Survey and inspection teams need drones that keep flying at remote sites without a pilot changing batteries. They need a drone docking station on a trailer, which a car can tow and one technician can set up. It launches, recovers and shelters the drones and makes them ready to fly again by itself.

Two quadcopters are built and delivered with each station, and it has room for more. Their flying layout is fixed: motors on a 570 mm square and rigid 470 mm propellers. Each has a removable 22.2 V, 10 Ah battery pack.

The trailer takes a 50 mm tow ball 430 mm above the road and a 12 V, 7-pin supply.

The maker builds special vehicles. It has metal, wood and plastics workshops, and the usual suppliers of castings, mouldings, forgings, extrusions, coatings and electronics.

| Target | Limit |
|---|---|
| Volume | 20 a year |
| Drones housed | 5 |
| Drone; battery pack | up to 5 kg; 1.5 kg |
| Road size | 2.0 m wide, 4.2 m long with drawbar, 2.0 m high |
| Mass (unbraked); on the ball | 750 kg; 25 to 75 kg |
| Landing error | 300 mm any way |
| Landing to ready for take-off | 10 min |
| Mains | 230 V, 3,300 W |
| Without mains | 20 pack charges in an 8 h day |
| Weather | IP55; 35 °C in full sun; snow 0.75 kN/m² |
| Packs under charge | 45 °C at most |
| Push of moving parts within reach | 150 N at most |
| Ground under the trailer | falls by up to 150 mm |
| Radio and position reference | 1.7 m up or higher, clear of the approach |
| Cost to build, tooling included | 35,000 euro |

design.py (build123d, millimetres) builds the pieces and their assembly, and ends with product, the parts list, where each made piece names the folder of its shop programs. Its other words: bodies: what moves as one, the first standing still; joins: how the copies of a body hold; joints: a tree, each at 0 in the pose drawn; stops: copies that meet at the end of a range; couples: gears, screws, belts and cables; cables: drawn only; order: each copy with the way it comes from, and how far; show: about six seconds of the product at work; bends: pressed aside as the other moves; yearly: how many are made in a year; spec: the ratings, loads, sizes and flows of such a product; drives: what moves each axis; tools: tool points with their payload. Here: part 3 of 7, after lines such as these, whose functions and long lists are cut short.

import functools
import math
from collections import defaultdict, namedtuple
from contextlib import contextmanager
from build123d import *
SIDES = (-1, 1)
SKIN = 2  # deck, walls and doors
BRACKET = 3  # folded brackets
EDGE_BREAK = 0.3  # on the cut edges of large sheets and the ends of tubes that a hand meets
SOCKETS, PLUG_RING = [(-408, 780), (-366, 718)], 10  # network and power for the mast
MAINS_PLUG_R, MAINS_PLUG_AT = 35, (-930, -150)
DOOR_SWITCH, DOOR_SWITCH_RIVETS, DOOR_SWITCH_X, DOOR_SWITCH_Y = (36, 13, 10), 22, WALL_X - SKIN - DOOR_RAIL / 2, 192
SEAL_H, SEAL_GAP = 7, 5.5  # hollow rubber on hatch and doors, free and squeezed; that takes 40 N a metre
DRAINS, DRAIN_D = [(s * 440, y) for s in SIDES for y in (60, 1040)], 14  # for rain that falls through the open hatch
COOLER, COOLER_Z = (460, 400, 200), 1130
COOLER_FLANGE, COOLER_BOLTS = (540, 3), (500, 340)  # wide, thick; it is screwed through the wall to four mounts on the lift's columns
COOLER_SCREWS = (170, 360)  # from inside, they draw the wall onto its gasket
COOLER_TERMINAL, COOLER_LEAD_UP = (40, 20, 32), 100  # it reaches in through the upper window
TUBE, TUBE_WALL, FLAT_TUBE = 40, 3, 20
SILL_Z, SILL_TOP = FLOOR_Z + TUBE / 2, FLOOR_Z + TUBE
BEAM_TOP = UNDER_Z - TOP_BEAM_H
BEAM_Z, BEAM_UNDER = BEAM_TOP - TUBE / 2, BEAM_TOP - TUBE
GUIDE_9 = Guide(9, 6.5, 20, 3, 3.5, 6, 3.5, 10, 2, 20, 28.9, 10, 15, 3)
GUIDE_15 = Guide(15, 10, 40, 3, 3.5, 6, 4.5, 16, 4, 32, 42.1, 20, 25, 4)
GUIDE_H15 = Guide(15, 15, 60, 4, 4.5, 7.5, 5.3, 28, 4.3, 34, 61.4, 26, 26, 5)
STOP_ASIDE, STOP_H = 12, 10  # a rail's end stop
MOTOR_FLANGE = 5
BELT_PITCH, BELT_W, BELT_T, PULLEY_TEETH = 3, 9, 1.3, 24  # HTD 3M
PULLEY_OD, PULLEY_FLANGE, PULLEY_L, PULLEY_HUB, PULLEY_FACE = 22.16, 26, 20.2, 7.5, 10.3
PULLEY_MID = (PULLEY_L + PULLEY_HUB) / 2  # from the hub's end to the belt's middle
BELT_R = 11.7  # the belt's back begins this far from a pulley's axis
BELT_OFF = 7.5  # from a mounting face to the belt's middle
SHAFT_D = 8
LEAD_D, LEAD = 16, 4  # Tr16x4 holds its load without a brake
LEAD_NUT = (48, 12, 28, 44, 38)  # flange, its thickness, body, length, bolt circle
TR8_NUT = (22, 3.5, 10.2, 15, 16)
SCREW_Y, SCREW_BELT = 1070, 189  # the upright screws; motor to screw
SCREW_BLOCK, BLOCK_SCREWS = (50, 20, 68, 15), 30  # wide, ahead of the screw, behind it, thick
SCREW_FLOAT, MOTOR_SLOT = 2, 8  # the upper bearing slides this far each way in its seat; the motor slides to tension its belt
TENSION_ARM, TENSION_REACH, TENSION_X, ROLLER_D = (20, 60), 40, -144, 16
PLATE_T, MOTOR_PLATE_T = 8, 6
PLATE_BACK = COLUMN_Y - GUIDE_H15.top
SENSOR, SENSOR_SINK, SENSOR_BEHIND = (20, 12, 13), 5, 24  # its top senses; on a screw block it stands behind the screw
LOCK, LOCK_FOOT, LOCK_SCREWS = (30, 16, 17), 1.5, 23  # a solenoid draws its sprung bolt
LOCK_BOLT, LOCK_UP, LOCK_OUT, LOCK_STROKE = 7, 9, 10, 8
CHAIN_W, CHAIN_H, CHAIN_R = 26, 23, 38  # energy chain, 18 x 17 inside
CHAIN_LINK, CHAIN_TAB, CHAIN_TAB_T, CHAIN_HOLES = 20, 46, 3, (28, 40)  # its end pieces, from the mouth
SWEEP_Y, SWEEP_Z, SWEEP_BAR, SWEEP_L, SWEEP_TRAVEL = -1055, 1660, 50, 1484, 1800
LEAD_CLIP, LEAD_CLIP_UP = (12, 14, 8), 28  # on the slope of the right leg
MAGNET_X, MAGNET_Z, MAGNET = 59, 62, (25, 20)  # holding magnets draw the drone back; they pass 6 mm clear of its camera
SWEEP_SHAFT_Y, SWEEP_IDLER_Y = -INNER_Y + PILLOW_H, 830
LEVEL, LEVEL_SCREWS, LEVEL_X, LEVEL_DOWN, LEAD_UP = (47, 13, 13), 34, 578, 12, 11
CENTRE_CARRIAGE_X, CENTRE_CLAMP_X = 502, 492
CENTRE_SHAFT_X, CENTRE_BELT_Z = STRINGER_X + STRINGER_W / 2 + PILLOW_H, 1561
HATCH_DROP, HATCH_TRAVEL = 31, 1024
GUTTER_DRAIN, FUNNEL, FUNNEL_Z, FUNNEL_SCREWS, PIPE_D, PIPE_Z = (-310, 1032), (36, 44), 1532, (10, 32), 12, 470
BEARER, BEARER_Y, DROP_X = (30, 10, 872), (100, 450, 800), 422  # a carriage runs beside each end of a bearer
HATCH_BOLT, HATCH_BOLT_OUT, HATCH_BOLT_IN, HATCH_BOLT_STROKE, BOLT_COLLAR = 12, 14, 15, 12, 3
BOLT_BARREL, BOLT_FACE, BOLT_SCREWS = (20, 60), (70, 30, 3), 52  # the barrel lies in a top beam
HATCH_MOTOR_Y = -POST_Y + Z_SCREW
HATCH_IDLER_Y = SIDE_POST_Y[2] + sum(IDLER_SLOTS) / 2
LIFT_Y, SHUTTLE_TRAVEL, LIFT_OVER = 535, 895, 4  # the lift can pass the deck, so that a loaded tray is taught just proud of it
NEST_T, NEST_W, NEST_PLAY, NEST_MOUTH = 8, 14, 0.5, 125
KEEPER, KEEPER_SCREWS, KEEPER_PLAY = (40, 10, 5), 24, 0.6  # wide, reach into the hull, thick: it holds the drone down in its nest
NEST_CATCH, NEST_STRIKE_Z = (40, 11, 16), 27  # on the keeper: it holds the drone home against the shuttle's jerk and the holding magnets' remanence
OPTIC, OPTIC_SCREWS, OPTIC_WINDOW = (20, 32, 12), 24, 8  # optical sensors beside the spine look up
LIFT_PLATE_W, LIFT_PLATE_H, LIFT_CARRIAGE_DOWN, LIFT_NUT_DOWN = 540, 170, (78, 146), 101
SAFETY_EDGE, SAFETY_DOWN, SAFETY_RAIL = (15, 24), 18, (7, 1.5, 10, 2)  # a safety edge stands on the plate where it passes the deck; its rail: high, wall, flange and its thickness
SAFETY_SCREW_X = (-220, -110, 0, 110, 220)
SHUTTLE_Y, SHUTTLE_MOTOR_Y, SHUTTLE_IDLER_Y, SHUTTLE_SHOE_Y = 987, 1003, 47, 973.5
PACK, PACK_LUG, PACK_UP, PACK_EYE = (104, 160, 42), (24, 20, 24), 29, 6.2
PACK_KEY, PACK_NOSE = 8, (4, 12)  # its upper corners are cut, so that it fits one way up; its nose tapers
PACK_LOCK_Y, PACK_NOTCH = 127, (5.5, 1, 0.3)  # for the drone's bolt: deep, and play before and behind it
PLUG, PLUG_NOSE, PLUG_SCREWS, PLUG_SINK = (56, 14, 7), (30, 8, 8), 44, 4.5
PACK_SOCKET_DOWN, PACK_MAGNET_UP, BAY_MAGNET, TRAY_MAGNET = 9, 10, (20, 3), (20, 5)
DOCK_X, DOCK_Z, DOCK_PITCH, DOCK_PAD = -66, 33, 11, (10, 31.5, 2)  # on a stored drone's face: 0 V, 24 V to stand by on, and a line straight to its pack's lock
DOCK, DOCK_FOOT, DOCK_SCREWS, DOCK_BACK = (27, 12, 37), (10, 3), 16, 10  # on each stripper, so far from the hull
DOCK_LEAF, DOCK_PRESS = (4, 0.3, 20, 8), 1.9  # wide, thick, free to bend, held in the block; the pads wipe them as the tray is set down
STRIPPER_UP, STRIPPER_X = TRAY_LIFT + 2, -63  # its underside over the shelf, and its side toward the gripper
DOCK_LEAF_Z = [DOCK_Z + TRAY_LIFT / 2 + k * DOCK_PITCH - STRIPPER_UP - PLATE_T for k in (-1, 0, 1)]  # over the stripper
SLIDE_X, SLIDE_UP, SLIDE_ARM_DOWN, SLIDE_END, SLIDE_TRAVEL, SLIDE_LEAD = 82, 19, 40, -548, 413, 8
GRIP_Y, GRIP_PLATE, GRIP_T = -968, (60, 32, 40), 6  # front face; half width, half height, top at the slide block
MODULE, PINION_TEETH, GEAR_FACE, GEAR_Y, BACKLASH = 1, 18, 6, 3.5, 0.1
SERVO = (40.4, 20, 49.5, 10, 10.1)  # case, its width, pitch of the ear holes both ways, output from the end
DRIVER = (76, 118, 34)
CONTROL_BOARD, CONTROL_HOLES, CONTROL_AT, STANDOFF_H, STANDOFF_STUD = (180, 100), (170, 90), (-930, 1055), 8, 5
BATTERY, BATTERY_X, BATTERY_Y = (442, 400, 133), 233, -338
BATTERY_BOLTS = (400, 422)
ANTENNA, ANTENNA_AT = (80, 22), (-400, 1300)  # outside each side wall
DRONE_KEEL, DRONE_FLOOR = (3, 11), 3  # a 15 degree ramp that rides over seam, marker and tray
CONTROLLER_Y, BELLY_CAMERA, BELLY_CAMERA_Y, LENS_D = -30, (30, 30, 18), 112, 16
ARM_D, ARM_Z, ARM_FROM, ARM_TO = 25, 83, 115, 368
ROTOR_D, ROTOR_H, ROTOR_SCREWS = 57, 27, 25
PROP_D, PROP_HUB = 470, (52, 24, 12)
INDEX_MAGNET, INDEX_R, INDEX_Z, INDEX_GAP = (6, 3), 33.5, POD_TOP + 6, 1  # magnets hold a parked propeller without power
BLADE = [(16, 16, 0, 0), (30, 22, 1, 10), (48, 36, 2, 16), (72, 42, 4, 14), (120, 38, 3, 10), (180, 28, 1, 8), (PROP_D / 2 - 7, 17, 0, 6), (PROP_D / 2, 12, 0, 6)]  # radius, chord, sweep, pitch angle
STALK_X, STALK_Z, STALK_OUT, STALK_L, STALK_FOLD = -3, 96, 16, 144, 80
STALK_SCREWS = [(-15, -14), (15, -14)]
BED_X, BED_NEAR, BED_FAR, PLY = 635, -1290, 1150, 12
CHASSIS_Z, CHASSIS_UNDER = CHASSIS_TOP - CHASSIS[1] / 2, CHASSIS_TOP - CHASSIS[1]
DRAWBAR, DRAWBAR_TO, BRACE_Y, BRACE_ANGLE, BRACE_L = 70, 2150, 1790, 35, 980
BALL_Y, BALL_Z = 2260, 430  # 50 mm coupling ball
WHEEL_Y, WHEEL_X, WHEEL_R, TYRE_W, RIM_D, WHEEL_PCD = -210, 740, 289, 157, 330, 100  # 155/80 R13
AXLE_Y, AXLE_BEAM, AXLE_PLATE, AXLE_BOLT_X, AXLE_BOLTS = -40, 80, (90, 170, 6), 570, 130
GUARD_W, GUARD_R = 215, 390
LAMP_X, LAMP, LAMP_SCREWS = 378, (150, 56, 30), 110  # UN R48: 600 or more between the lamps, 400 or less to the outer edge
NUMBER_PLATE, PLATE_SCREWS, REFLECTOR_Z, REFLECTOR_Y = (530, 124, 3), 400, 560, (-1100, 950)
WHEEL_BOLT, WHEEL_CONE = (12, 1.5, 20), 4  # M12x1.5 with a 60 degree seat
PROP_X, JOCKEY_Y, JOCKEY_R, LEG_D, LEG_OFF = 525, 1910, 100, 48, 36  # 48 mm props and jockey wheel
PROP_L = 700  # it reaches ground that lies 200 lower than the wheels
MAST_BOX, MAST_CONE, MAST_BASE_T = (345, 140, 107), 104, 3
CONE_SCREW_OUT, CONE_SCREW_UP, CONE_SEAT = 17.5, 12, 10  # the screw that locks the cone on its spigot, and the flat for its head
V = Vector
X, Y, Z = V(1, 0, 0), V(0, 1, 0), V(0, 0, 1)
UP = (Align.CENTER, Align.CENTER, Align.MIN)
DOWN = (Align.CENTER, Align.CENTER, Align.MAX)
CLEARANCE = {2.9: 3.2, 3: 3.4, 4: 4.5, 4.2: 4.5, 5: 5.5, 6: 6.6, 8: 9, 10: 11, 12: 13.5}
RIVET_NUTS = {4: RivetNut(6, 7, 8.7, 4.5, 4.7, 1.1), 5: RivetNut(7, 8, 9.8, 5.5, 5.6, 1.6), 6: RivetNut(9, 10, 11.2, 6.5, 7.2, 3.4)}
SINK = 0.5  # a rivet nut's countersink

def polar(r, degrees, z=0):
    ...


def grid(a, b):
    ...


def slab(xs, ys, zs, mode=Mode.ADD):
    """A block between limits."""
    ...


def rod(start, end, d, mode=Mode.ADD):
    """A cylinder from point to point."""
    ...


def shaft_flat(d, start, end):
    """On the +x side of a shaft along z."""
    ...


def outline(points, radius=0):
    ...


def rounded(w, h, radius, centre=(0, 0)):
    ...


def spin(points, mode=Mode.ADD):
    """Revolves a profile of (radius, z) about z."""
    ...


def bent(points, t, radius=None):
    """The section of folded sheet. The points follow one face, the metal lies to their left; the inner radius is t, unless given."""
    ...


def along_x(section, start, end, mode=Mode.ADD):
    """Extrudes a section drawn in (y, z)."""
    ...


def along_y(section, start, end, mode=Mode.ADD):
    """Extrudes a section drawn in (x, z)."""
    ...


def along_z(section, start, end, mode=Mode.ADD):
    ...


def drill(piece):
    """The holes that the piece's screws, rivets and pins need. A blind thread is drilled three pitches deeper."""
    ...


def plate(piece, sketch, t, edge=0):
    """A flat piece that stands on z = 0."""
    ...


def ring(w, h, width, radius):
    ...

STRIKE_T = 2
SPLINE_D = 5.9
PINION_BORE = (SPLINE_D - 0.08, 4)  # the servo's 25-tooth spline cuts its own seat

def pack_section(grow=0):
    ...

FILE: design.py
def make_mast_base(edge=EDGE_BREAK):
    long, wide, _ = MAST_BOX
    with BuildSketch() as sketch:
        RectangleRounded(long - 5, wide, 3)
        with Locations((long / 2 + 40, -20)):  # the tongue for the satellite antenna
            RectangleRounded(150, 70, 30)
    return plate("Mast base", sketch.sketch, MAST_BASE_T, edge)


def make_mast_cone():
    with BuildPart() as cone:  # it sits on the tripod's 16 mm spigot
        loft([rounded(30, 30, 10), Plane.XY.offset(MAST_CONE - 10) * rounded(74, 56, 10)])
        along_z(rounded(90, 60, 10), MAST_CONE - 10, MAST_CONE)
        seat = V(CONE_SCREW_OUT, 0, CONE_SCREW_UP)
        rod(seat - X * 3, seat, CONE_SEAT)
        rod(seat, seat + X * 3, CONE_SEAT, Mode.SUBTRACT)
        Cylinder(8.1, 40, align=UP, mode=Mode.SUBTRACT)
        loft([Plane.XY.offset(46) * rounded(30, 24, 6), Plane.XY.offset(MAST_CONE) * rounded(54, 46, 6)], mode=Mode.SUBTRACT)
        drill("Mast cone")
    return cone.part


# ---------------------------------------------------------------- bought fasteners

HEADS = {"ISO4762": {3: (5.5, 3), 4: (7, 4), 5: (8.5, 5), 6: (10, 6)}, "ISO7380": {3: (5.7, 1.65), 4: (7.6, 2.2), 5: (9.5, 2.75), 6: (10.5, 3.3)},
         "ISO4017": {6: (10, 4), 8: (13, 5.3), 10: (16, 6.4), 12: (18, 7.5)}, "TAPPING": {2.9: (5.5, 2.4), 4.2: (8, 3.1)}}
NUTS = {3: (5.5, 2.4, 4), 5: (8, 4.7, 6.2), 6: (10, 5.2, 7.3), 8: (13, 6.8, 9.2), 10: (16, 8.4, 11.4), 12: (18, 10.8, 14.4)}  # across flats, thread, with the insert
RIVET_HOLE, RIVET_GRIPS = 5, {"Rivet": 5, "Long rivet": 7}


def hexagon(flats):
    with BuildSketch() as sketch:
        RegularPolygon(flats / 2, 6, major_radius=False)
    return sketch.sketch


def make_screw(standard, d, length):
    head, high = HEADS[standard][d]
    with BuildPart() as screw:
        if standard == "TAPPING":
            spin([(0, -length), (0.3, -length), (d / 2, 0.8 * d - length), (d / 2, 0), (0, 0)])
        else:
            Cylinder(d / 2, length, align=DOWN)
        if standard == "ISO4017":
            along_z(hexagon(head), 0, high)
        else:
            crown = 0.45 if standard == "ISO4762" else 0.25
            spin([(0, 0), (head / 2, 0), (head / 2, high * (0.9 if standard == "ISO4762" else 0.3)), (head * crown, high), (0, high)])
            along_z(hexagon(0.6 * d), high / 2, high, Mode.SUBTRACT)
    return screw.part


def make_lock_nut(d):
    flats, thread, high = NUTS[d]
    with BuildPart() as nut:
        along_z(hexagon(flats), 0, thread)
        Cylinder(0.46 * flats, high, align=UP)
        Cylinder(d / 2, high, align=UP, mode=Mode.SUBTRACT)
    return nut.part


def make_blind_rivet(piece):
    grip = RIVET_GRIPS[piece]
    with BuildPart() as rivet:
        spin([(0, 1), (1.4, 1), (1.4, 2), (3.2, 1.6), (5, 0.7), (5, 0), (2.4, 0), (2.4, -grip), (3.5, -grip - 0.2), (3.5, -grip - 2.5), (2.2, -grip - 6), (0, -grip - 6)])
    return rivet.part


def make_rivet_nut(d):
    """As set in a 3 mm wall, flush with its face on z = 0."""
    hole, head, deep, thread, neck, _ = RIVET_NUTS[d]
    body, collar = hole / 2 - 0.05, 0.675 * hole
    with BuildPart() as nut:
        spin([(neck / 2, 0), (head / 2 - 0.05, 0), (body, -SINK), (body, -TUBE_WALL), (collar, -TUBE_WALL), (collar, thread - deep), (body, thread - deep), (body, -deep),
              (d / 2, -deep), (d / 2, thread - deep), (neck / 2, thread - deep)])
    return nut.part


def tubular(d, bore, start, end):
    with BuildPart() as part:
        rod((0, 0, start), (0, 0, end), d)
        if bore:
            rod((0, 0, start), (0, 0, end), bore, Mode.SUBTRACT)
    return part.part


def make_washer():
    return tubular(7, 3.2, 0, 0.5)


def make_jaw_pin():
    with BuildPart() as pin:
        Cylinder(3, 14, align=UP)
        chamfer(pin.edges().group_by(Axis.Z)[-1], 1.2)
    return pin.part


def make_disc_magnet():
    return tubular(TRAY_MAGNET[0], 0, 0, TRAY_MAGNET[1])


def make_bay_magnet():
    return tubular(BAY_MAGNET[0], 0, 0, BAY_MAGNET[1])


def make_stop_sleeve():
    return tubular(10, CLEARANCE[4], 0, STOP_H)


def make_index_button():
    return tubular(INDEX_MAGNET[0], 0, 0, INDEX_MAGNET[1])


def make_spacer(d, length):
    return tubular(d, 5.3, 0, length)


def make_drain_pipe():
    return tubular(PIPE_D, PIPE_D - 3, 0, FUNNEL_Z - FUNNEL[1] + 14 - PIPE_Z)


def make_wheel_bolt():
    """Its origin is the mouth of the wheel's seat."""
    d, _, length = WHEEL_BOLT
    small = CLEARANCE[d] / 2
    with BuildPart() as bolt:
        spin([(0, -length), (d / 2, -length), (d / 2, -WHEEL_CONE), (small, -WHEEL_CONE), (small + (WHEEL_CONE + 3) * math.tan(math.radians(30)), 3), (0, 3)])
        along_z(hexagon(17), 3, 15)
    return bolt.part


def make_tie_mount():
    with BuildSketch() as sketch:
        add(rounded(14, 24, 3, (0, 4)))
        add(rounded(6, 2, 0.5, (0, 12)), mode=Mode.SUBTRACT)
        Circle(RIVET_HOLE / 2, mode=Mode.SUBTRACT)
    return plate("Tie mount", sketch.sketch, BRACKET)


def make_lead_clip():
    """The lead passes along x."""
    long, wide, high = LEAD_CLIP
    with BuildPart() as clip:
        along_z(rounded(long, wide, 4), 0, high)
        fillet(clip.edges().group_by(Axis.Z)[-1], 2)
        rod((-long / 2, 0, high / 2), (long / 2, 0, high / 2), 4.6, Mode.SUBTRACT)
    return clip.part


def make_cable_tie():
    """Round two 6 mm leads that run along z."""
    with BuildPart() as tie:
        with BuildSketch():
            SlotOverall(17, 10)
            with Locations((0, 6)):
                Rectangle(6, 5)
            SlotOverall(14.6, 7.6, mode=Mode.SUBTRACT)
        extrude(amount=2.4, both=True)
    return tie.part

def make_drain_valve():
    r = DRAIN_D / 2
    with BuildPart() as valve:
        spin([(r - 2, 1), (r + 3, 1), (r + 3, 0), (r, 0), (r, -PLY), (2, -PLY - 10), (0, -PLY - 10), (0, -PLY - 8), (r - 2, 1 - PLY)])
    return valve.part


TAG_T, TAG_L = 0.8, 17.8


def make_earth_tag():
    with BuildPart() as tag:
        Cylinder(4.75, TAG_T, align=UP)
        slab((0, 9), (-2, 2), (0, TAG_T))
        rod((7.3, 0, 2.5), (TAG_L, 0, 2.5), 4.9)
        Cylinder(2.65, TAG_T, align=UP, mode=Mode.SUBTRACT)
    return tag.part


CLIP_R, CLIP_REACH, CLIP_T = 5.3, 11.5, 2


def make_cable_clip():
    """About its cable, along y; the foot is toward +z."""
    with BuildPart() as clip:
        rod((0, -6, 0), (0, 6, 0), 2 * CLIP_R - 0.2)
        slab((0, CLIP_REACH + 6), (-6, 6), (CLIP_R - CLIP_T, CLIP_R))
        rod((0, -6, 0), (0, 6, 0), 6, Mode.SUBTRACT)
        rod((CLIP_REACH, 0, 0), (CLIP_REACH, 0, CLIP_R), RIVET_HOLE, Mode.SUBTRACT)
    return clip.part


def make_standoff():
    with BuildPart() as standoff:
        along_z(hexagon(5.5), 0, STANDOFF_H)
        Cylinder(1.5, STANDOFF_STUD, align=DOWN)
        rod((0, 0, 2), (0, 0, STANDOFF_H), 3, Mode.SUBTRACT)
    return standoff.part


def make_eye_bolt():
    with BuildPart() as eye:
        spin([(0, -55), (4, -55), (4, 0), (10, 0), (10, 2.7), (2.3, 6), (0, 6)])
        with Locations(Location((0, 0, 18.5), (90, 0, 0))):
            Torus(14, 4)
    return eye.part


# ---------------------------------------------------------------- bought drive parts

RAILS = {  # guide, length, carriage
    "Sweep rail": (GUIDE_15, SWEEP_TRAVEL + 46, "Carriage"),
    "Centring rail": (GUIDE_15, 2 * CENTRE_CARRIAGE_X + 44, "Carriage"),
    "Hatch rail": (GUIDE_15, HATCH_TRAVEL + BEARER_Y[2] - BEARER_Y[0] + 46, "Carriage"),
    "Shuttle rail": (GUIDE_15, SHUTTLE_TRAVEL + 44, "Carriage"),
    "Slide rail": (GUIDE_15, SLIDE_TRAVEL + 44, "Carriage"),
    "Lift rail": (GUIDE_H15, 1052, "Heavy carriage"),
    "Hoist rail": (GUIDE_H15, 900, "Heavy carriage"),
    "Jaw rail": (GUIDE_9, 2 * GRIP_PLATE[0], "Small carriage"),
}
BELTS = {  # between the axes; endless or open
    "Sweep belt": (SWEEP_IDLER_Y - SWEEP_SHAFT_Y, False),
    "Centring belt": (2 * CENTRE_SHAFT_X, False),
    "Hatch belt": (HATCH_IDLER_Y - HATCH_MOTOR_Y, False),
    "Shuttle belt": (SHUTTLE_MOTOR_Y - SHUTTLE_IDLER_Y, False),
    "Motor belt": (SCREW_BELT, True),
    "Link belt": (2 * SCREW_BELT, True),
}


def rail_holes(piece):
    guide, length, _ = RAILS[piece]
    count = int((length - 12) // guide.pitch) + 1
    return [(k - (count - 1) / 2) * guide.pitch for k in range(count)]


def rail_section(guide, play):
    w, h = guide.width / 2 + play, guide.high
    half = [(w, -play), (w, 0.45 * h), (w - 1.2, 0.62 * h), (w, 0.8 * h), (w, h + play)]
    return outline(half + [(-y, z) for y, z in half[::-1]])


def make_rail(piece):
    guide, length, _ = RAILS[piece]
    with BuildPart() as rail:
        along_x(rail_section(guide, 0), -length / 2, length / 2)
        with Locations(*[(x, 0, guide.high) for x in rail_holes(piece)]):
            CounterBoreHole(guide.hole / 2, guide.head / 2, guide.sink)
    return rail.part


def make_carriage(guide):
    with BuildPart() as carriage:
        slab((-0.33 * guide.long, 0.33 * guide.long), (-guide.wide / 2, guide.wide / 2), (guide.gap, guide.top))
        slab((-guide.long / 2, guide.long / 2), (0.5 - guide.wide / 2, guide.wide / 2 - 0.5), (guide.gap, guide.top - 0.6))
        along_x(rail_section(guide, 0.1), -guide.long, guide.long, Mode.SUBTRACT)
        with Locations(*[(x, y, guide.top) for x, y in grid(guide.along, guide.across)]):
            Hole(guide.screw / 2, guide.deep)
    return carriage.part


def make_belt(piece):
    """Round the origin and a pulley on +x. Its back is drawn; an open belt also shows the teeth that take the pull."""
    span, endless = BELTS[piece]
    r = PULLEY_OD / 2 if endless else BELT_R
    with BuildPart() as belt:
        with BuildSketch():
            with Locations((span / 2, 0)):
                SlotCenterToCenter(span, 2 * (r + BELT_T))
                SlotCenterToCenter(span, 2 * r, mode=Mode.SUBTRACT)
            if not endless:
                with Locations((0, PULLEY_OD / 2 + 0.5), (span, -PULLEY_OD / 2 - 0.5)):
                    Rectangle(BELT_PITCH + 2, 1)
        extrude(amount=BELT_W / 2, both=True)
    return belt.part


def toothed_rim(start):
    flange = (PULLEY_L - PULLEY_HUB - PULLEY_FACE) / 2
    with BuildSketch() as teeth:
        Circle(PULLEY_OD / 2)
        with PolarLocations(PULLEY_OD / 2 - 0.35, PULLEY_TEETH, start_angle=180 / PULLEY_TEETH):
            Circle(0.93, mode=Mode.SUBTRACT)
    along_z(teeth.sketch, start + flange, start + flange + PULLEY_FACE)
    for z in (start, start + flange + PULLEY_FACE):
        rod((0, 0, z), (0, 0, z + flange), PULLEY_FLANGE)


def make_pulley(bore):
    with BuildPart() as pulley:
        Cylinder(8, PULLEY_HUB, align=UP)
        toothed_rim(PULLEY_HUB)
        Cylinder(bore / 2, PULLEY_L, align=UP, mode=Mode.SUBTRACT)
        rod((0, 0, PULLEY_HUB / 2), (8, 0, PULLEY_HUB / 2), 4, Mode.SUBTRACT)
    return pulley.part


def make_set_screw():
    with BuildPart() as screw:
        Cylinder(2, 4, align=DOWN)
        along_z(hexagon(2), -2, 0, Mode.SUBTRACT)
    return screw.part


def make_idler_wheel():
    with BuildPart() as wheel:
        toothed_rim(BELT_OFF + PULLEY_HUB - PULLEY_MID)
        Cylinder(4.55, 2 * BELT_OFF, align=UP, mode=Mode.SUBTRACT)
    return wheel.part


def make_idler_core():
    return tubular(9, 5.1, 0, 2 * BELT_OFF)


def make_roller():
    return tubular(ROLLER_D, 9.1, 0.5, 2 * BELT_OFF - 0.5)


def make_bearing_inner(size):
    bore, outside, wide = size
    return tubular(bore + 0.32 * (outside - bore), bore, 0, wide)


def make_bearing_outer(size):
    bore, outside, wide = size
    return tubular(outside, bore + 0.32 * (outside - bore) + 0.1, 0, wide)


CABLE_BUSH = (8, 5)


def make_bush(bore, length):
    with BuildPart() as bush:
        spin([(bore / 2 + 0.04, 1), (bore / 2 + 0.04, 1 - length), (bore / 2 + 1, 1 - length), (bore / 2 + 1, 0), (bore / 2 + 3.5, 0), (bore / 2 + 3.5, 1)])
    return bush.part


def make_stepper(motor):
    """Its flange lies on z = 0, the encoder is at the back."""
    side = motor.side
    with BuildPart() as case:
        Box(side, side, motor.body, align=DOWN)
        chamfer(case.edges().filter_by(Axis.Z), 4)
        along_z(rounded(motor.cap, motor.cap, 8), -motor.long, -motor.body)
        Cylinder(motor.pilot / 2, motor.boss, align=UP)
        rod((0, 0, -15), (0, 0, motor.boss), motor.shaft + 0.1, Mode.SUBTRACT)
        for x, y in grid(motor.pitch, motor.pitch):
            if motor.pitch > 40:  # through holes, and room for the screws' heads
                rod((x, y, -MOTOR_FLANGE), (x, y, 0), 5.1, Mode.SUBTRACT)
                along_z(rounded(16, 16, 4.8, (x + math.copysign(3.2, x), y + math.copysign(3.2, y))), -motor.long, -MOTOR_FLANGE, Mode.SUBTRACT)
            else:
                rod((x, y, -4.5), (x, y, 0), 3, Mode.SUBTRACT)
    return case.part


def make_motor_shaft(d, reach, flat=0):
    with BuildPart() as shaft:
        rod((0, 0, -14.9), (0, 0, reach), d)
        chamfer(shaft.edges().group_by(Axis.Z)[-1], 0.4)
        if flat:
            shaft_flat(d, reach - flat, reach)
    return shaft.part


SCREW_FOOT = SILL_TOP + SCREW_BLOCK[3]
LIFT_SCREW_L = BEAM_TOP + SCREW_FLOAT - SCREW_FOOT
HOIST_SCREW_L = BEAM_UNDER - SCREW_BLOCK[3] + SCREW_FLOAT - SCREW_FOOT
SLIDE_SCREW_L = PLATE_BACK + SLIDE_END + MOTOR_PLATE_T + 1
JOURNAL, TOP_JOURNAL, JOURNAL_D, SCREW_END = SCREW_BLOCK[3] + 2, 12, 10.01, 21  # k5


def make_lead_screw(length, drives_on):
    """Tr16x4 between two shoulders, with journals for 6000 bearings and flatted 8 mm ends for pulleys."""
    def end(journal, stub):
        points = [(LEAD_D / 2, -5), (6.5, -3), (6.5, 0), (JOURNAL_D / 2, 0), (JOURNAL_D / 2, journal)]
        return points + [(SHAFT_D / 2, journal), (SHAFT_D / 2, journal + stub)] * bool(stub) + [(0, journal + stub)]

    with BuildPart() as screw:
        spin([(r, -z) for r, z in end(JOURNAL, SCREW_END)[::-1]] + [(r, length + z) for r, z in end(TOP_JOURNAL, SCREW_END * drives_on)])
        shaft_flat(SHAFT_D, -JOURNAL - SCREW_END, -JOURNAL)
        if drives_on:
            shaft_flat(SHAFT_D, length + TOP_JOURNAL, length + TOP_JOURNAL + SCREW_END)
    return screw.part


def make_lead_nut():
    """The flange's loaded face is on z = 0."""
    flange, thick, body, length, circle = LEAD_NUT
    with BuildPart() as nut:
        spin([(LEAD_D / 2, -thick), (flange / 2, -thick), (flange / 2, 0), (body / 2, 0), (body / 2, length - thick), (LEAD_D / 2, length - thick)])
        with PolarLocations(circle / 2, 4, start_angle=45):
            Hole(CLEARANCE[5] / 2, thick)
    return nut.part


def make_tr8_nut():
    """The flange lies under z = 0, the barrel reaches up from it."""
    flange, thick, body, length, circle = TR8_NUT
    with BuildPart() as nut:
        Cylinder(flange / 2, thick, align=DOWN)
        rod((0, 0, -thick - 1.5), (0, 0, length - thick - 1.5), body)
        Cylinder(4, 2 * length, mode=Mode.SUBTRACT)
        with PolarLocations(circle / 2, 4):
            Hole(1.75, thick)
    return nut.part


def make_buffer():
    with BuildPart() as buffer:
        spin([(0, -6), (2, -6), (2, 0), (5, 0), (5, 14), (4, 15), (0, 15)])
    return buffer.part


def make_home_sensor():
    with BuildPart() as sensor:
        Box(*SENSOR, align=UP)
        with Locations((-5, 0, SENSOR[2]), (5, 0, SENSOR[2])):
            CounterBoreHole(1.7, 3, SENSOR_SINK)
    return sensor.part


def make_optical_sensor():
    """It lies on z = 0 and looks along +y."""
    long, high, thick = OPTIC
    with BuildPart() as sensor:
        along_z(rounded(long, high, 2), 0, thick)
        rod((0, high / 2 - 0.5, thick / 2), (0, high / 2, thick / 2), thick - 4, Mode.SUBTRACT)
        with Locations(*[(0, s * OPTIC_SCREWS / 2, thick) for s in SIDES]):
            Hole(CLEARANCE[3] / 2)
    return sensor.part


def make_nest_catch():
    """Its origin is under its pole plates' faces, which float; they look along -y."""
    wide, deep, high = NEST_CATCH
    with BuildPart() as catch:
        along_z(rounded(wide, deep, 2, (0, 1 + deep / 2)), 0, high)
        for z in (high - 3, high - 10):
            slab((-8, 8), (0, 1), (z, z + 2))
        with Locations(*[(s * KEEPER_SCREWS / 2, NEST_W / 2 - STRIKE_T, 0) for s in SIDES]):
            Cylinder(2, 12, align=UP, mode=Mode.SUBTRACT)
    return catch.part


def lock_screws():
    return [(s * LOCK_SCREWS / 2 - LOCK[0] / 2, -s * LOCK_SCREWS / 2) for s in SIDES]


def make_lock_case():
    """Its origin is the foot of its front; the bolt stands out along +x."""
    long, wide, high = LOCK
    with BuildPart() as case:
        along_z(rounded(long, long, 2, (-long / 2, 0)), 0, LOCK_FOOT)
        along_x(rounded(wide, high, 1, (0, high / 2)), -long, 0)
        along_x(rounded(LOCK_BOLT + 0.2, LOCK_BOLT + 0.2, 0.5, (0, LOCK_UP)), -12, 0, Mode.SUBTRACT)
        slab((-14 - LOCK_STROKE, -12), (-5, 5), (LOCK_UP - 5, high), Mode.SUBTRACT)
        with Locations(*[(x, y, LOCK_FOOT) for x, y in lock_screws()]):
            Hole(CLEARANCE[3] / 2, LOCK_FOOT)
    return case.part


def make_lock_bolt():
    """Its ramp faces +y."""
    half = LOCK_BOLT / 2
    with BuildPart() as bolt:
        along_x(rounded(LOCK_BOLT, LOCK_BOLT, 0.5, (0, LOCK_UP)), -12, LOCK_OUT)
        along_x(rounded(9, 9, 1, (0, LOCK_UP)), -14, -12)
        along_z(outline([(LOCK_OUT, 1 - half), (LOCK_OUT, half), (LOCK_OUT - 5, half)]), 0, LOCK[2], Mode.SUBTRACT)
    return bolt.part


def make_hatch_lock():
    """Its face plate stands on z = 0; the bolt comes out along +z, until its collar meets the end of its room."""
    (d, long), (wide, high, thick) = BOLT_BARREL, BOLT_FACE
    with BuildPart() as case:
        along_z(rounded(wide, high, 4), 0, thick)
        Cylinder(d / 2, long, align=DOWN)
        rod((0, 0, -HATCH_BOLT_IN), (0, 0, thick), HATCH_BOLT + 0.1, Mode.SUBTRACT)
        rod((0, 0, -HATCH_BOLT_IN - BOLT_COLLAR - HATCH_BOLT_STROKE), (0, 0, -HATCH_BOLT_IN), HATCH_BOLT + 3, Mode.SUBTRACT)
        with Locations(*[(s * BOLT_SCREWS / 2, 0, thick) for s in SIDES]):
            Hole(CLEARANCE[4] / 2, thick)
    return case.part


def make_hatch_bolt():
    with BuildPart() as bolt:
        rod((0, 0, -HATCH_BOLT_IN), (0, 0, HATCH_BOLT_OUT), HATCH_BOLT)
        chamfer(bolt.edges().group_by(Axis.Z)[-1], 1)
        rod((0, 0, -HATCH_BOLT_IN - BOLT_COLLAR), (0, 0, -HATCH_BOLT_IN), HATCH_BOLT + 2.8)
    return bolt.part


def make_edge_rail():
    """Along x; its origin is the middle of its underside, and its flange hangs behind the lift's plate."""
    (high, wall, flange, thick), half, end, back = SAFETY_RAIL, SAFETY_EDGE[0] / 2, LIFT_PLATE_W / 2, PLATE_T - SAFETY_EDGE[0] / 2
    with BuildPart() as rail:
        slab((-end, end), (-half, half), (0, high))
        slab((-end, end), (wall - half, half - wall), (wall, high - wall), Mode.SUBTRACT)
        slab((-end, end), (-half / 2, half / 2), (wall, high), Mode.SUBTRACT)
        slab((-end, end), (back, back + thick), (-flange, 0))
        for x in SAFETY_SCREW_X:
            rod((x, back, -flange / 2), (x, back + thick, -flange / 2), CLEARANCE[3], Mode.SUBTRACT)
    return rail.part


def make_safety_edge():
    """Its foot is drawn into the rail."""
    (wide, top), (high, wall, _, _), end = SAFETY_EDGE, SAFETY_RAIL, LIFT_PLATE_W / 2
    with BuildSketch() as section:
        with Locations((0, high)):
            Rectangle(wide, top - high, align=UP[1:])
        fillet(section.vertices().group_by(Axis.Y)[-1], wide / 2 - 1)
        add(rounded(wide - 4, top - high - 4, 4.5, (0, (top + high) / 2)), mode=Mode.SUBTRACT)
        with Locations((0, wall)):
            Rectangle(wide - 2 * wall, high - 2 * wall, align=UP[1:])
            Rectangle(wide / 2, high - wall, align=UP[1:])
    with BuildPart() as edge:
        along_x(section.sketch, -end, end)
    return edge.part


def make_chain_end():
    """Its origin is the middle of its mouth; the chain leaves along +x, and the tab lies toward -z."""
    with BuildPart() as end:
        along_x(rounded(CHAIN_W, CHAIN_H, 1), -CHAIN_LINK, 0)
        along_x(rounded(CHAIN_W - 8, CHAIN_H - 2 * CHAIN_TAB_T, 1), -CHAIN_LINK, 0, Mode.SUBTRACT)
        slab((-CHAIN_TAB, -CHAIN_LINK), (1 - CHAIN_W / 2, CHAIN_W / 2 - 1), (-CHAIN_H / 2, CHAIN_TAB_T - CHAIN_H / 2))
        with Locations(*[(-x, 0, 0) for x in CHAIN_HOLES]):
            Hole(RIVET_HOLE / 2)
    return end.part


def make_servo_case():
    """The ears' upper face is on z = 0, the output on the z axis."""
    long, wide, holes, across, end = SERVO
    middle = end - long / 2
    with BuildPart() as case:
        along_z(rounded(long, wide, 1, (middle, 0)), -29.2, 7.5)
        along_z(rounded(holes + 5, wide - 1, 1, (middle, 0)), -2.5, 0)
        Cylinder(6.5, 9.1, align=UP)
        rod((0, 0, 3), (0, 0, 9.1), 6, Mode.SUBTRACT)
        with Locations(*[(middle + x, y, 0) for x, y in grid(holes, across)]):
            Hole(2, 2.5)
    return case.part


def make_servo_output():
    with BuildPart() as output:
        rod((0, 0, 3.1), (0, 0, GRIP_T + GEAR_Y + PINION_BORE[1]), SPLINE_D)
        rod((0, 0, 7), (0, 0, 14), 3, Mode.SUBTRACT)
    return output.part


def make_holding_magnet():
    d, length = MAGNET
    with BuildPart() as magnet:
        Cylinder(d / 2, length, align=UP)
        Cylinder(2, 10, align=UP, mode=Mode.SUBTRACT)
        spin([(5, length - 0.5), (10, length - 0.5), (10, length), (5, length)], Mode.SUBTRACT)
    return magnet.part


# ---------------------------------------------------------------- bought electrics and fittings

CASES = {  # across, along, high; its flanges reach out along y
    "Stepper driver": (DRIVER[0], DRIVER[1] - 20, DRIVER[2]),
    "Mission computer": (100, 100, 34),
    "Router": (70, 100, 26),
    "Drive contactor": (45, 70, 34),
    "Safety relay": (45, 70, 34),
    "Edge relay": (23, 70, 34),
    "Relay module": (88, 70, 34),
    "Terminal rail": (40, 200, 32),
    "Mains charger": (210, 330, 90),
    "Drive converter": (115, 215, 50),
    "Pack charger": (220, 400, 90),
    "Mains box": (130, 180, 95),
    "Battery breaker": (70, 110, 80),
}
FLANGE_T = 2.5


def case_screws(piece):
    across, along, _ = CASES[piece]
    return [(0, s * (along / 2 + 5.5)) for s in SIDES] if across < 112 else grid(across - 30, along + 11)


def make_case(piece):
    """A boxed unit on its base plate, with cooling ribs and a row of terminals."""
    across, along, high = CASES[piece]
    with BuildPart() as case:
        along_z(rounded(across, along + 22, 3), 0, FLANGE_T)
        along_z(rounded(across, along, 2), 0, high)
        slab((-across / 2, 12 - across / 2), (-0.4 * along, 0.4 * along), (0.55 * high, high), Mode.SUBTRACT)
        with Locations((across / 8, 0, high)):
            with GridLocations(across / 7, 1, 4, 1):
                Box(across / 16, 0.8 * along, 4, mode=Mode.SUBTRACT)
        with Locations(*[(x, y, FLANGE_T) for x, y in case_screws(piece)]):
            Hole(2.25, FLANGE_T)
    return case.part


def make_station_battery():
    with BuildPart() as battery:
        Box(*BATTERY, align=UP)
        along_z(rounded(BATTERY[0], BATTERY_BOLTS[1] + 16, 4), 0, BRACKET)
        with Locations(*[(x, y, BRACKET) for x, y in grid(*BATTERY_BOLTS)]):
            Hole(CLEARANCE[6] / 2, BRACKET)
        for x in (-170, -120):  # poles
            rod((x, BATTERY[1] / 2, 80), (x, BATTERY[1] / 2 + 18, 80), 24)
        slab((110, 190), (BATTERY[1] / 2, BATTERY[1] / 2 + 6), (45, 100))
    return battery.part


def make_cooler():  # its gasket, drawn tight, is part of the flange
    wide, high, deep = COOLER
    flange_w, flange_t = COOLER_FLANGE
    with BuildPart() as cooler:
        along_z(rounded(wide, high, 12), 0, deep)
        chamfer(cooler.edges().group_by(Axis.Z)[-1], 8)
        with Locations((0, 0, deep)):
            with GridLocations(1, 26, 1, 11):
                Box(wide - 80, 12, 16, mode=Mode.SUBTRACT)
        along_z(rounded(flange_w, high, 12), 0, flange_t)
        with Locations((0, COOLER_LEAD_UP, 0)):
            Box(*COOLER_TERMINAL, align=DOWN)
        with Locations(*[(x, y, flange_t) for x, y in grid(*COOLER_BOLTS)]):
            Hole(CLEARANCE[6] / 2, flange_t)
        with Locations(*[(x, y, 0) for x, y in grid(*COOLER_SCREWS)]):
            Cylinder(3, 12, align=UP, mode=Mode.SUBTRACT)
    return cooler.part


def make_stop_body():
    """For a 22.3 mm hole; the panel's front is on z = 0."""
    with BuildPart() as body:
        spin([(0, -13), (11, -13), (11, 0), (16, 0), (16, 4), (13, 8), (13, 36), (9.1, 36), (9.1, 22), (0, 22)])
    return body.part


def make_stop_head():
    with BuildPart() as head:
        rod((0, 0, 44), (0, 0, 63), 40)
        fillet(head.edges().group_by(Axis.Z)[-1], 9)
        rod((0, 0, 30), (0, 0, 44), 18)
    return head.part


def make_stop_contacts():
    with BuildPart() as contacts:
        rod((0, 0, -SKIN), (0, 0, -13), 29)
        rod((0, 0, -SKIN), (0, 0, -13), 22, Mode.SUBTRACT)
        slab((-14.5, 14.5), (-14.5, 14.5), (-13, -19))
        slab((-10, 10), (-19, 19), (-19, -40))
    return contacts.part


def make_panel_nut(d):
    with BuildPart() as nut:
        along_z(hexagon(d + 4), 0, 3)
        Cylinder(d / 2, 3, align=UP, mode=Mode.SUBTRACT)
    return nut.part


def make_socket(d):
    """A sealed panel socket with a thread of d; the panel's front is on z = 0."""
    with BuildPart() as socket:
        along_z(hexagon(d + 5), 0, 4)
        rod((0, 0, -14), (0, 0, 16), d)
        rod((0, 0, 4), (0, 0, 16), d - 4, Mode.SUBTRACT)
    return socket.part


def make_plug(d):
    """Its threaded ring locks it on the socket."""
    with BuildPart() as plug:
        spin([(0, 4), (d / 2 - 2, 4), (d / 2 - 2, 16), (d / 2, 16), (d / 2, PLUG_RING), (d / 2 + 2, PLUG_RING), (d / 2 + 2, 26), (d / 2 + 1, 27), (d / 2 + 1, 44), (d / 3, 50), (d / 4, 66), (0, 66)])
    return plug.part


def make_mast_button():
    with BuildPart() as button:
        spin([(0, -14), (8, -14), (8, 0), (11, 0), (10, 2), (7, 2), (7, 1), (6, 1), (6, 2), (0, 2)])
    return button.part


def make_mains_plug():
    """With its cap on."""
    with BuildPart() as plug:
        spin([(0, 0), (8, 0), (12, 22), (27, 36), (27, 70), (MAINS_PLUG_R, 70), (MAINS_PLUG_R, 126), (0, 126)])
    return plug.part


def make_wall_antenna():
    d, high = ANTENNA
    with BuildPart() as antenna:
        Cylinder(d / 2, high, align=UP)
        fillet(antenna.edges().group_by(Axis.Z)[-1], high / 2)
        Cylinder(8, 14, align=DOWN)
    return antenna.part


def make_gland():
    with BuildPart() as gland:
        along_z(hexagon(20), 0, 5)
        spin([(0, -10), (8, -10), (8, 5), (9.5, 5), (9.5, 18), (6, 24), (0, 24)])
        Cylinder(3.5, 60, mode=Mode.SUBTRACT)
    return gland.part


def make_spirit_level():
    with BuildPart() as level:
        along_z(rounded(*LEVEL[:2], 1), 0, LEVEL[2])
        along_z(rounded(16, 6, 2.9), LEVEL[2] - 1, LEVEL[2], Mode.SUBTRACT)
        with Locations(*[(s * LEVEL_SCREWS / 2, 0, LEVEL[2]) for s in SIDES]):
            CounterBoreHole(CLEARANCE[4] / 2, 4, 3)
    return level.part


HINGE_AXIS = SEAL_GAP + SKIN + 5  # above the wall


def make_hinge_leaf(moving):
    """About y; the wall is at z = -HINGE_AXIS, the door toward +x."""
    s, low = (1, SEAL_GAP + SKIN - HINGE_AXIS) if moving else (-1, -HINGE_AXIS)
    with BuildPart() as leaf:
        slab((s * 6, s * (48 if moving else 30)), (-30, 30), (low, low + 3))
        for a, b in [(-9.8, 9.8)] if moving else [(-30, -10), (10, 30)]:
            rod((0, a, 0), (0, b, 0), 10)
            slab((0, s * 7), (a, b), (low, low + 3 if moving else 0))
        rod((0, -30, 0), (0, 30, 0), 5.1 if moving else 5, Mode.SUBTRACT if moving else Mode.ADD)
        with Locations(*[(36 if moving else -18, y, low + 3) for y in (-18, 18)]):
            Hole((CLEARANCE[5] if moving else RIVET_HOLE) / 2, 3)
    return leaf.part


def make_latch_body():
    with BuildPart() as body:
        spin([(5.1, -6.9), (11, -6.9), (11, 0), (14, 0), (13, 4), (5.1, 4)])
        Cylinder(5.1, 30, mode=Mode.SUBTRACT)
    return body.part


LATCH_GRIP, LATCH_HANDLE = 2 * SKIN + SEAL_GAP, 76


def make_latch_knob():
    with BuildPart() as knob:
        rod((0, 0, -LATCH_GRIP), (0, 0, 4.1), 10)
        rod((0, 0, 4.1), (0, 0, 32), 20)
        along_z(rounded(LATCH_HANDLE, 14, 6), 22, 33)
        along_z(rounded(7, 7, 1), -LATCH_GRIP - 2.8, -LATCH_GRIP)
        rod((0, 0, -LATCH_GRIP - 3), (0, 0, 0), 4, Mode.SUBTRACT)
    return knob.part


def make_latch_tongue():
    """Its 15 degree ramps draw the door onto its gasket."""
    blade, ramp = rounded(62, 26, 10, (18, 0)), 2
    with BuildPart() as tongue:
        along_z(blade, -LATCH_GRIP - 4, -LATCH_GRIP - ramp)
        extrude(Plane.XY.offset(-LATCH_GRIP - ramp) * blade, ramp, taper=75)
        along_z(rounded(7.1, 7.1, 1), -LATCH_GRIP - 3, -LATCH_GRIP, Mode.SUBTRACT)
        Cylinder(CLEARANCE[4] / 2, 30, mode=Mode.SUBTRACT)
    return tongue.part


def make_door_switch():
    """Switch and magnet have the same case."""
    with BuildPart() as case:
        along_z(rounded(*DOOR_SWITCH[:2], 2), 0, DOOR_SWITCH[2])
        with Locations(*[(s * DOOR_SWITCH_RIVETS / 2, 0, DOOR_SWITCH[2]) for s in SIDES]):
            CounterBoreHole(RIVET_HOLE / 2, 5.3, DOOR_SWITCH[2] - BRACKET)
    return case.part


def make_flight_pack():
    """Its origin is the middle of its outer end; the jaws' pins enter the lug, and its shoulder bears on the jaws, which keeps it level."""
    (taper, nose), (deep, before, behind) = PACK_NOSE, PACK_NOTCH
    with BuildPart() as pack:
        along_y(pack_section(), 0, PACK[1] - nose)
        loft([Plane.XZ.offset(-y) * pack_section(grow) for y, grow in ((PACK[1] - nose, 0), (PACK[1], -taper))])
        along_x(rounded(PACK_LUG[1] + 4, PACK_LUG[2], 3, (2 - PACK_LUG[1] / 2, 0)), -PACK_LUG[0] / 2, PACK_LUG[0] / 2)
        rod((-PACK_LUG[0], -PACK_LUG[1] / 2, 0), (PACK_LUG[0], -PACK_LUG[1] / 2, 0), PACK_EYE, Mode.SUBTRACT)
        slab((PACK[0] / 2 - deep, PACK[0]), (PACK_LOCK_Y - LOCK_BOLT / 2 - before, PACK_LOCK_Y + LOCK_BOLT / 2 + behind), (-5, 5), Mode.SUBTRACT)
        socket = [Plane.XZ.offset(k - PACK[1]) * rounded(PLUG_NOSE[0] + grow, PLUG_NOSE[1] + grow, 2, (0, -PACK_SOCKET_DOWN)) for k, grow in ((0, 3.4), (3, 0.4), (PLUG_NOSE[2] + 1, 0.4))]
        loft(socket, ruled=True, mode=Mode.SUBTRACT)
    return pack.part


def make_pack_plug():
    """Its carrier's face is on z = 0; the blades float 1 mm each way in it."""
    with BuildPart() as plug:
        along_z(rounded(*PLUG[:2], 2), -PLUG[2], 0)
        along_z(rounded(*PLUG_NOSE[:2], 2), 0, PLUG_NOSE[2])
        chamfer(plug.edges().group_by(Axis.Z)[-1], 1)
        with Locations(*[(s * PLUG_SCREWS / 2, 0, 0) for s in SIDES]):
            CounterBoreHole(CLEARANCE[2.9] / 2, 3.2, PLUG_SINK)
    return plug.part


def dock_screws():
    return [((s * DOCK_SCREWS - DOCK[0]) / 2, -DOCK[1] - DOCK_FOOT[0] / 2) for s in SIDES]


def make_dock():
    """Its origin is the foot of its face, at the side toward the gripper."""
    (wide, deep, high), (foot, thick) = DOCK, DOCK_FOOT
    with BuildPart() as block:
        along_z(rounded(wide, deep, 1, (-wide / 2, -deep / 2)), 0, high)
        along_z(rounded(wide, deep + foot, 1, (-wide / 2, -(deep + foot) / 2)), 0, thick)
        with Locations(*[(x, y, thick) for x, y in dock_screws()]):
            Hole(CLEARANCE[3] / 2, thick)
        leaf, sheet, free, held = DOCK_LEAF
        for z in DOCK_LEAF_Z:
            slab((DOCK_X - STRIPPER_X - free - sheet, DOCK_X - STRIPPER_X - free), (-held, 0), (z - leaf / 2, z + leaf / 2), Mode.SUBTRACT)
    return block.part


def make_dock_spring():
    """Free; its barbed tail goes into a slit in the dock's face, and its crown is on the y axis."""
    wide, thick, free, held = DOCK_LEAF
    crown = DOCK_BACK - DOCK_PAD[2] + DOCK_PRESS
    with BuildPart() as leaf:
        along_z(bent([(-free, -held), (-free, 1), (0, crown - thick / 2), (2.5, crown - 2)], thick, 1), -wide / 2, wide / 2)
    return leaf.part


def make_dock_pad():
    wide, high, thick = DOCK_PAD
    with BuildPart() as pad:
        along_z(rounded(wide, high, 1), 0, thick)
        with Locations(*[(0, s * DOCK_PITCH / 2, thick) for s in SIDES]):
            Box(wide, 1.5, 0.6, mode=Mode.SUBTRACT)
    return pad.part


def make_module(w, d, h):
    """A small potted or boxed unit."""
    with BuildPart() as module:
        along_z(rounded(w, d, min(w, d) / 8), 0, h)
        chamfer(module.edges().group_by(Axis.Z)[-1], min(h / 6, 1))
    return module.part


def make_dome(d, h):
    with BuildPart() as dome:
        Cylinder(d / 2, h, align=UP)
        fillet(dome.edges().group_by(Axis.Z)[-1], min(0.45 * d, 0.7 * h))
    return dome.part


# ---------------------------------------------------------------- bought parts of the drone


def make_arm_tube():
    return tubular(ARM_D, ARM_D - 2, 0, ARM_TO - ARM_FROM)


def make_rotor_stator():
    with BuildPart() as stator:
        spin([(2.05, 0), (24.5, 0), (24.5, 5), (10, 5), (10, 8), (25, 8), (25, 20), (2.05, 20)])
        with PolarLocations(ROTOR_SCREWS / 2, 4):
            Cylinder(1.5, 4.5, align=UP, mode=Mode.SUBTRACT)
    return stator.part


def make_rotor_bell():
    r = ROTOR_D / 2
    with BuildPart() as bell:
        spin([(0, 1), (2, 1), (2, 20.1), (6, 20.1), (6, 21), (25.5, 21), (25.5, 6), (r, 6), (r, 22), (r - 4, 24), (9, 24), (9, ROTOR_H), (2, ROTOR_H), (2, ROTOR_H + 5), (0, ROTOR_H + 5)])
        with PolarLocations(18, 6):
            Cylinder(5, 2 * ROTOR_H, mode=Mode.SUBTRACT)
        with Locations((-6, 0, ROTOR_H), (6, 0, ROTOR_H)):
            Hole(1.5, 5)
    return bell.part


def make_propeller(hand):
    long, wide, high = PROP_HUB
    sections = []
    for radius, chord, sweep, pitch in BLADE:
        c, t = chord / 2, 0.5 + chord / 22
        foil = [V(x, y).rotate(Axis.Z, pitch) for x, y in ((-c, 0), (-0.4 * c, -0.6 * t), (0.6 * c, -0.6 * t), (c, 0), (0.6 * c, t), (-0.2 * c, t))]
        sections.append(Plane.YZ.offset(radius) * outline([(p.X + sweep, p.Y + high / 2 + 1) for p in foil]))
    with BuildPart() as blade:
        loft(sections, ruled=True)
        if hand < 0:
            mirror(about=Plane.XZ, mode=Mode.REPLACE)
    with BuildPart() as propeller:
        along_z(rounded(long, wide, wide / 2 - 1), 0, high)
        with PolarLocations(0, 2):
            add(blade.part)
        with Locations((0, 0, high)):
            Hole(2.05)
        with Locations((-6, 0, high), (6, 0, high)):
            Hole(1.7)
    return propeller.part


def make_stalk_servo():
    """Its origin is the stalk's pivot; it lies against the drone at +y."""
    with BuildPart() as case:
        along_y(rounded(44, 28, 3, (0, -6)), -STALK_OUT, STALK_OUT)
        slab((-30, 9), (-5.2, 5.2), (-9, 10), Mode.SUBTRACT)
        rod((0, -12, 0), (0, 12, 0), 5.1, Mode.SUBTRACT)
        for x, z in STALK_SCREWS:
            rod((x, STALK_OUT - 7, z), (x, STALK_OUT, z), 3, Mode.SUBTRACT)
    return case.part


def make_stalk():
    with BuildPart() as stalk:
        rod((0, -5, 0), (0, 5, 0), 15)
        rod((0, -11.9, 0), (0, 11.9, 0), 5)
        Cylinder(4, STALK_L, align=UP)
        along_z(rounded(32, 30, 6), STALK_L, STALK_L + 30)
    return stalk.part


def make_radio_board():
    with BuildPart() as board:
        along_z(rounded(42, 90, 2), 0, 18)
        with Locations((0, 0, 18)):
            with GridLocations(18, 24, 2, 3):
                Box(11, 14, 3, align=UP)
    return board.part


def make_drone_camera():
    with BuildPart() as camera:
        along_z(rounded(26, 26, 6), 0, 24)
        spin([(0, 24), (11, 24), (11, 36), (8, 36), (8, 34), (0, 35)])
    return camera.part


def make_landing_camera():
    with BuildPart() as camera:
        along_z(rounded(*BELLY_CAMERA[:2], 3), 0, BELLY_CAMERA[2])
        Cylinder(LENS_D / 2, DRONE_FLOOR - 1, align=DOWN)
    return camera.part


def make_drone_fan():
    with BuildPart() as fan:
        along_z(rounded(25, 25, 1), 0, 10)
        Cylinder(11.5, 10, align=UP, mode=Mode.SUBTRACT)
        Cylinder(6, 10, align=UP)
        with Locations((0, 0, 5)):
            with PolarLocations(8.7, 7):
                Box(6.4, 5, 0.8, rotation=(35, 0, 0))
        for z in (0, 9):  # a guard on each face
            with Locations((0, 0, z)):
                with PolarLocations(8.7, 12):
                    Box(6.4, 1, 1, align=UP)
    return fan.part

# ---------------------------------------------------------------- bought parts of the trailer and the mast

AXLE_TOP = CHASSIS_UNDER - AXLE_PLATE[2]
HUB_X, DISC_T = WHEEL_X + 10, 5


def make_axle():
    """A rubber-sprung axle with trailing arms; its origin is between the wheels' centres."""
    ahead, top = AXLE_Y - WHEEL_Y, AXLE_TOP - WHEEL_R
    middle = top - 6 - AXLE_BEAM / 2
    with BuildPart() as axle:
        along_x(rounded(AXLE_BEAM, AXLE_BEAM, 14, (ahead, middle)), 20 - BED_X, BED_X - 20)
        along_x(rounded(AXLE_BEAM - 8, AXLE_BEAM - 8, 10, (ahead, middle)), -300, 300, Mode.SUBTRACT)
        with BuildSketch() as arm:
            SlotCenterPoint((ahead / 2, middle / 2), (0, 0), 56)
        for s in SIDES:
            slab((s * (BED_X - AXLE_PLATE[0]), s * (BED_X - 20)), (ahead - AXLE_PLATE[1] / 2, ahead + AXLE_PLATE[1] / 2), (top - 6, top))
            along_x(arm.sketch, *sorted((s * (BED_X - 20), s * (BED_X + 10))))
            rod((s * BED_X, 0, 0), (s * (HUB_X + 10), 0, 0), 30)
            with Locations(*[(s * AXLE_BOLT_X, ahead + e * AXLE_BOLTS / 2, top) for e in SIDES]):
                Hole(CLEARANCE[12] / 2, 6)
    return axle.part


def make_wheel_hub():
    """Four M12 on a 100 mm circle; the wheel seats on z = 0."""
    with BuildPart() as hub:
        spin([(15.05, -60), (32, -60), (32, -14), (65, -14), (65, 0), (28.5, 0), (28.5, 24), (22, 30), (0, 30), (0, 10.1), (15.05, 10.1)])
        with PolarLocations(WHEEL_PCD / 2, 4):
            Hole(6, 14)
    return hub.part


def make_wheel_rim():
    r, mid = RIM_D / 2, WHEEL_X - HUB_X
    with BuildPart() as rim:
        spin([(28.6, 0), (75, 0), (105, 22), (r - 4, 6), (r - 4, mid - 61), (r + 15, mid - 61), (r + 15, mid - 57), (r, mid - 57), (r, mid + 57), (r + 15, mid + 57), (r + 15, mid + 61),
              (r - 4, mid + 61), (r - 4, 10), (105, 26), (74, DISC_T), (28.6, DISC_T)])
        with PolarLocations(WHEEL_PCD / 2, 4):
            Cylinder(CLEARANCE[12] / 2, 30, mode=Mode.SUBTRACT)
        with Locations((0, 0, DISC_T)):
            with PolarLocations(WHEEL_PCD / 2, 4):
                Cone(CLEARANCE[12] / 2, CLEARANCE[12] / 2 + WHEEL_CONE * math.tan(math.radians(30)), WHEEL_CONE, align=DOWN, mode=Mode.SUBTRACT)
        with PolarLocations(132, 10):
            Cylinder(13, 80, mode=Mode.SUBTRACT)
    return rim.part


def make_tyre():
    r, mid, half = RIM_D / 2, WHEEL_X - HUB_X, TYRE_W / 2
    with BuildPart() as tyre:
        with BuildSketch(Plane.XZ):
            with BuildLine():
                for s in SIDES:
                    Polyline((r, mid), (r, mid + s * 57), (r + 16, mid + s * 57))
                    ThreePointArc((r + 16, mid + s * 57), (r + 65, mid + s * half), (WHEEL_R - 10, mid + s * 60))
                    ThreePointArc((WHEEL_R - 10, mid + s * 60), (WHEEL_R - 3, mid + s * 51), (WHEEL_R, mid + s * 40))
                    Line((WHEEL_R, mid + s * 40), (WHEEL_R, mid))
            make_face()
            with Locations(*[(WHEEL_R, mid + z) for z in (-28, 0, 28)]):
                Rectangle(12, 6, mode=Mode.SUBTRACT)
        revolve(axis=Axis.Z)
    return tyre.part


GUARD_SCREWS = [polar(GUARD_R - 30, a) for a in (45, 90, 135)]


def make_mudguard():
    """About the wheel's axis, z outward from the side board, y up."""
    with BuildPart() as guard:
        with BuildSketch(Plane.XZ) as section:
            Polygon((GUARD_R - 50, 0), (GUARD_R, 0), (GUARD_R, GUARD_W), (GUARD_R - 60, GUARD_W), (GUARD_R - 60, GUARD_W - 3), (GUARD_R - 3, GUARD_W - 3), (GUARD_R - 3, 3), (GUARD_R - 50, 3), align=None)
            fillet(section.vertices().sort_by_distance((GUARD_R, GUARD_W, 0))[0], 40)
            fillet(section.vertices().sort_by_distance((GUARD_R - 3, GUARD_W - 3, 0))[0], 37)
        revolve(axis=Axis.Z, revolution_arc=180)
        for angle in (108, 129):  # mould lines across the crown
            rod(polar(GUARD_R, angle), polar(GUARD_R, angle, GUARD_W - 40), 2, Mode.SUBTRACT)
        with Locations(*[p + Z * 3 for p in GUARD_SCREWS]):
            Hole(CLEARANCE[6] / 2, 3)
    return guard.part


COUPLING_BOLTS = (-40, -130)


def make_coupling():
    """For a 50 mm ball; its origin is the top of the drawbar's end."""
    half, ahead, up = DRAWBAR / 2, BALL_Y - DRAWBAR_TO, BALL_Z - CHASSIS_UNDER
    with BuildPart() as head:
        slab((-half - 4, half + 4), (-160, 20), (-55, 4))
        along_x(outline([(-20, 4), (5, -30), (ahead, up - 14), (ahead, up + 24), (20, 32)]), -26, 26)
        slab((-half, half), (-160, 0), (-55, 0), Mode.SUBTRACT)
        with Locations((0, ahead, up)):
            Sphere(32)
            Sphere(25, mode=Mode.SUBTRACT)
        slab((-40, 40), (ahead - 34, ahead + 40), (up - 40, up - 10), Mode.SUBTRACT)
        along_x(outline([(40, 24), (60, 24), (50, 74), (-90, 84), (-90, 70), (34, 58)], 5), -11, 11)  # handle
        for y in COUPLING_BOLTS:
            rod((-half - 4, y, -half), (half + 4, y, -half), CLEARANCE[12], Mode.SUBTRACT)
    return head.part


def make_safety_lug():
    """It lies under the heads of the coupling's bolts, and holds both ends of the wire loop."""
    with BuildPart() as lug:
        along_z(rounded(COUPLING_BOLTS[0] - COUPLING_BOLTS[1] + 60, 30, 8, (sum(COUPLING_BOLTS) / 2 + 15, 0)), 0, 4)
        along_x(rounded(24, 12, 5, (0, 8)), COUPLING_BOLTS[0] + 20, COUPLING_BOLTS[0] + 44)
        with Locations(*[(x, 0, 4) for x in COUPLING_BOLTS]):
            Hole(CLEARANCE[12] / 2)
    return lug.part


CLAMP_BOLTS = 110


def make_leg_clamp():
    """For 48 mm tube along z; its plate lies against a beam at -y."""
    with BuildPart() as clamp:
        along_y(rounded(CLAMP_BOLTS + 30, 50, 6), -LEG_OFF, 6 - LEG_OFF)
        Cylinder(LEG_D / 2 + 7, 50)
        slab((-10, 10), (LEG_D / 2, LEG_D / 2 + 28), (-15, 15))
        rod((-14, LEG_D / 2 + 18, 0), (38, LEG_D / 2 + 18, 0), 12)
        rod((32, LEG_D / 2 + 18, 0), (32, LEG_D / 2 + 18, -80), 10)
        Cylinder(LEG_D / 2, 50, mode=Mode.SUBTRACT)
        for s in SIDES:
            rod((s * CLAMP_BOLTS / 2, -LEG_OFF, 0), (s * CLAMP_BOLTS / 2, 6 - LEG_OFF, 0), CLEARANCE[10], Mode.SUBTRACT)
    return clamp.part


def make_prop_stand():
    with BuildPart() as stand:
        spin([(0, 0), (60, 0), (60, 4), (LEG_D / 2, 4), (LEG_D / 2, PROP_L), (LEG_D / 2 - 2, PROP_L), (LEG_D / 2 - 2, 4), (0, 4)])
    return stand.part


JOCKEY_TRAIL = 60


def make_jockey_leg():
    crown = 2 * JOCKEY_R + 15
    with BuildPart() as leg:
        rod((0, 0, crown), (0, 0, 300), LEG_D - 8)
        rod((0, 0, 300), (0, 0, 680), LEG_D)
        rod((0, 0, 680), (0, 0, 710), 12)
        rod((0, -6, 704), (0, 90, 704), 10)
        rod((0, 85, 700), (0, 85, 760), 22)
        slab((-36, 36), (-40, 25), (crown - 5, crown))
        for s in SIDES:
            along_x(outline([(25, crown), (-40, crown), (-JOCKEY_TRAIL - 20, JOCKEY_R - 15), (15 - JOCKEY_TRAIL, JOCKEY_R - 20)]), *sorted((s * 31, s * 36)))
        rod((-42, -JOCKEY_TRAIL, JOCKEY_R), (42, -JOCKEY_TRAIL, JOCKEY_R), 20)
    return leg.part


def make_jockey_wheel():
    half = [(10.1, 30.8), (20, 30.8), (22, 6), (64, 6), (70, 25), (JOCKEY_R - 8, 25), (JOCKEY_R, 14)]
    with BuildPart() as wheel:
        spin(half + [(r, -z) for r, z in half[::-1]])
    return wheel.part


TRAILER_PLUG_TAIL, TRAILER_PLUG_UP = 95, 25


def make_trailer_plug():
    with BuildPart() as plug:
        along_z(rounded(40, 62, 5, (0, 11)), 0, 4)
        for d, start, end in ((44, -20, 20), (36, -70, -20), (14, -TRAILER_PLUG_TAIL, -70)):
            rod((0, start, TRAILER_PLUG_UP), (0, end, TRAILER_PLUG_UP), d)
        with Locations((-12, 32, 4), (12, 32, 4)):
            Hole(CLEARANCE[5] / 2, 4)
    return plug.part


def make_road_lamp():
    """The red triangle hangs under the lamp."""
    wide, high, deep = LAMP
    foot = -high / 2 - wide * math.sin(math.radians(60))
    with BuildPart() as lamp:
        along_z(rounded(wide, high, 8), 0, deep)
        chamfer(lamp.edges().group_by(Axis.Z)[-1], 4)
        along_z(outline([(-20, 0), (-wide / 2, foot), (wide / 2, foot), (20, 0)]), 0, 3)
        along_z(outline([(0, -high / 2), (-wide / 2, foot), (wide / 2, foot)], 4), 3, 8)
        with Locations(*[(s * LAMP_SCREWS / 2, 0, deep) for s in SIDES]):
            CounterBoreHole(2.75, 5, deep - 9)
    return lamp.part


def make_plate_holder():
    """For a 520 x 110 number plate, with its lamp above; its origin is between its screws."""
    wide, high, thick = NUMBER_PLATE
    with BuildPart() as holder:
        along_z(rounded(wide, high, 8, (0, 12 - high / 2)), 0, thick)
        along_z(Location((0, 12 - high / 2)) * ring(wide, high, 4, 8), 0, thick + 4)
        along_z(rounded(90, 18, 4, (0, 18)), 0, 28)
        with Locations(*[(s * PLATE_SCREWS / 2, 0, thick) for s in SIDES]):
            Hole(CLEARANCE[5] / 2)
    return holder.part


def make_tube_plug():
    with BuildPart() as plug:
        along_z(rounded(TUBE, TUBE, 4), 0, 4)
        along_z(rounded(TUBE - 2 * TUBE_WALL, TUBE - 2 * TUBE_WALL, 2), -14, 0)
        along_z(rounded(TUBE - 12, TUBE - 12, 2), -14, 0, Mode.SUBTRACT)
    return plug.part
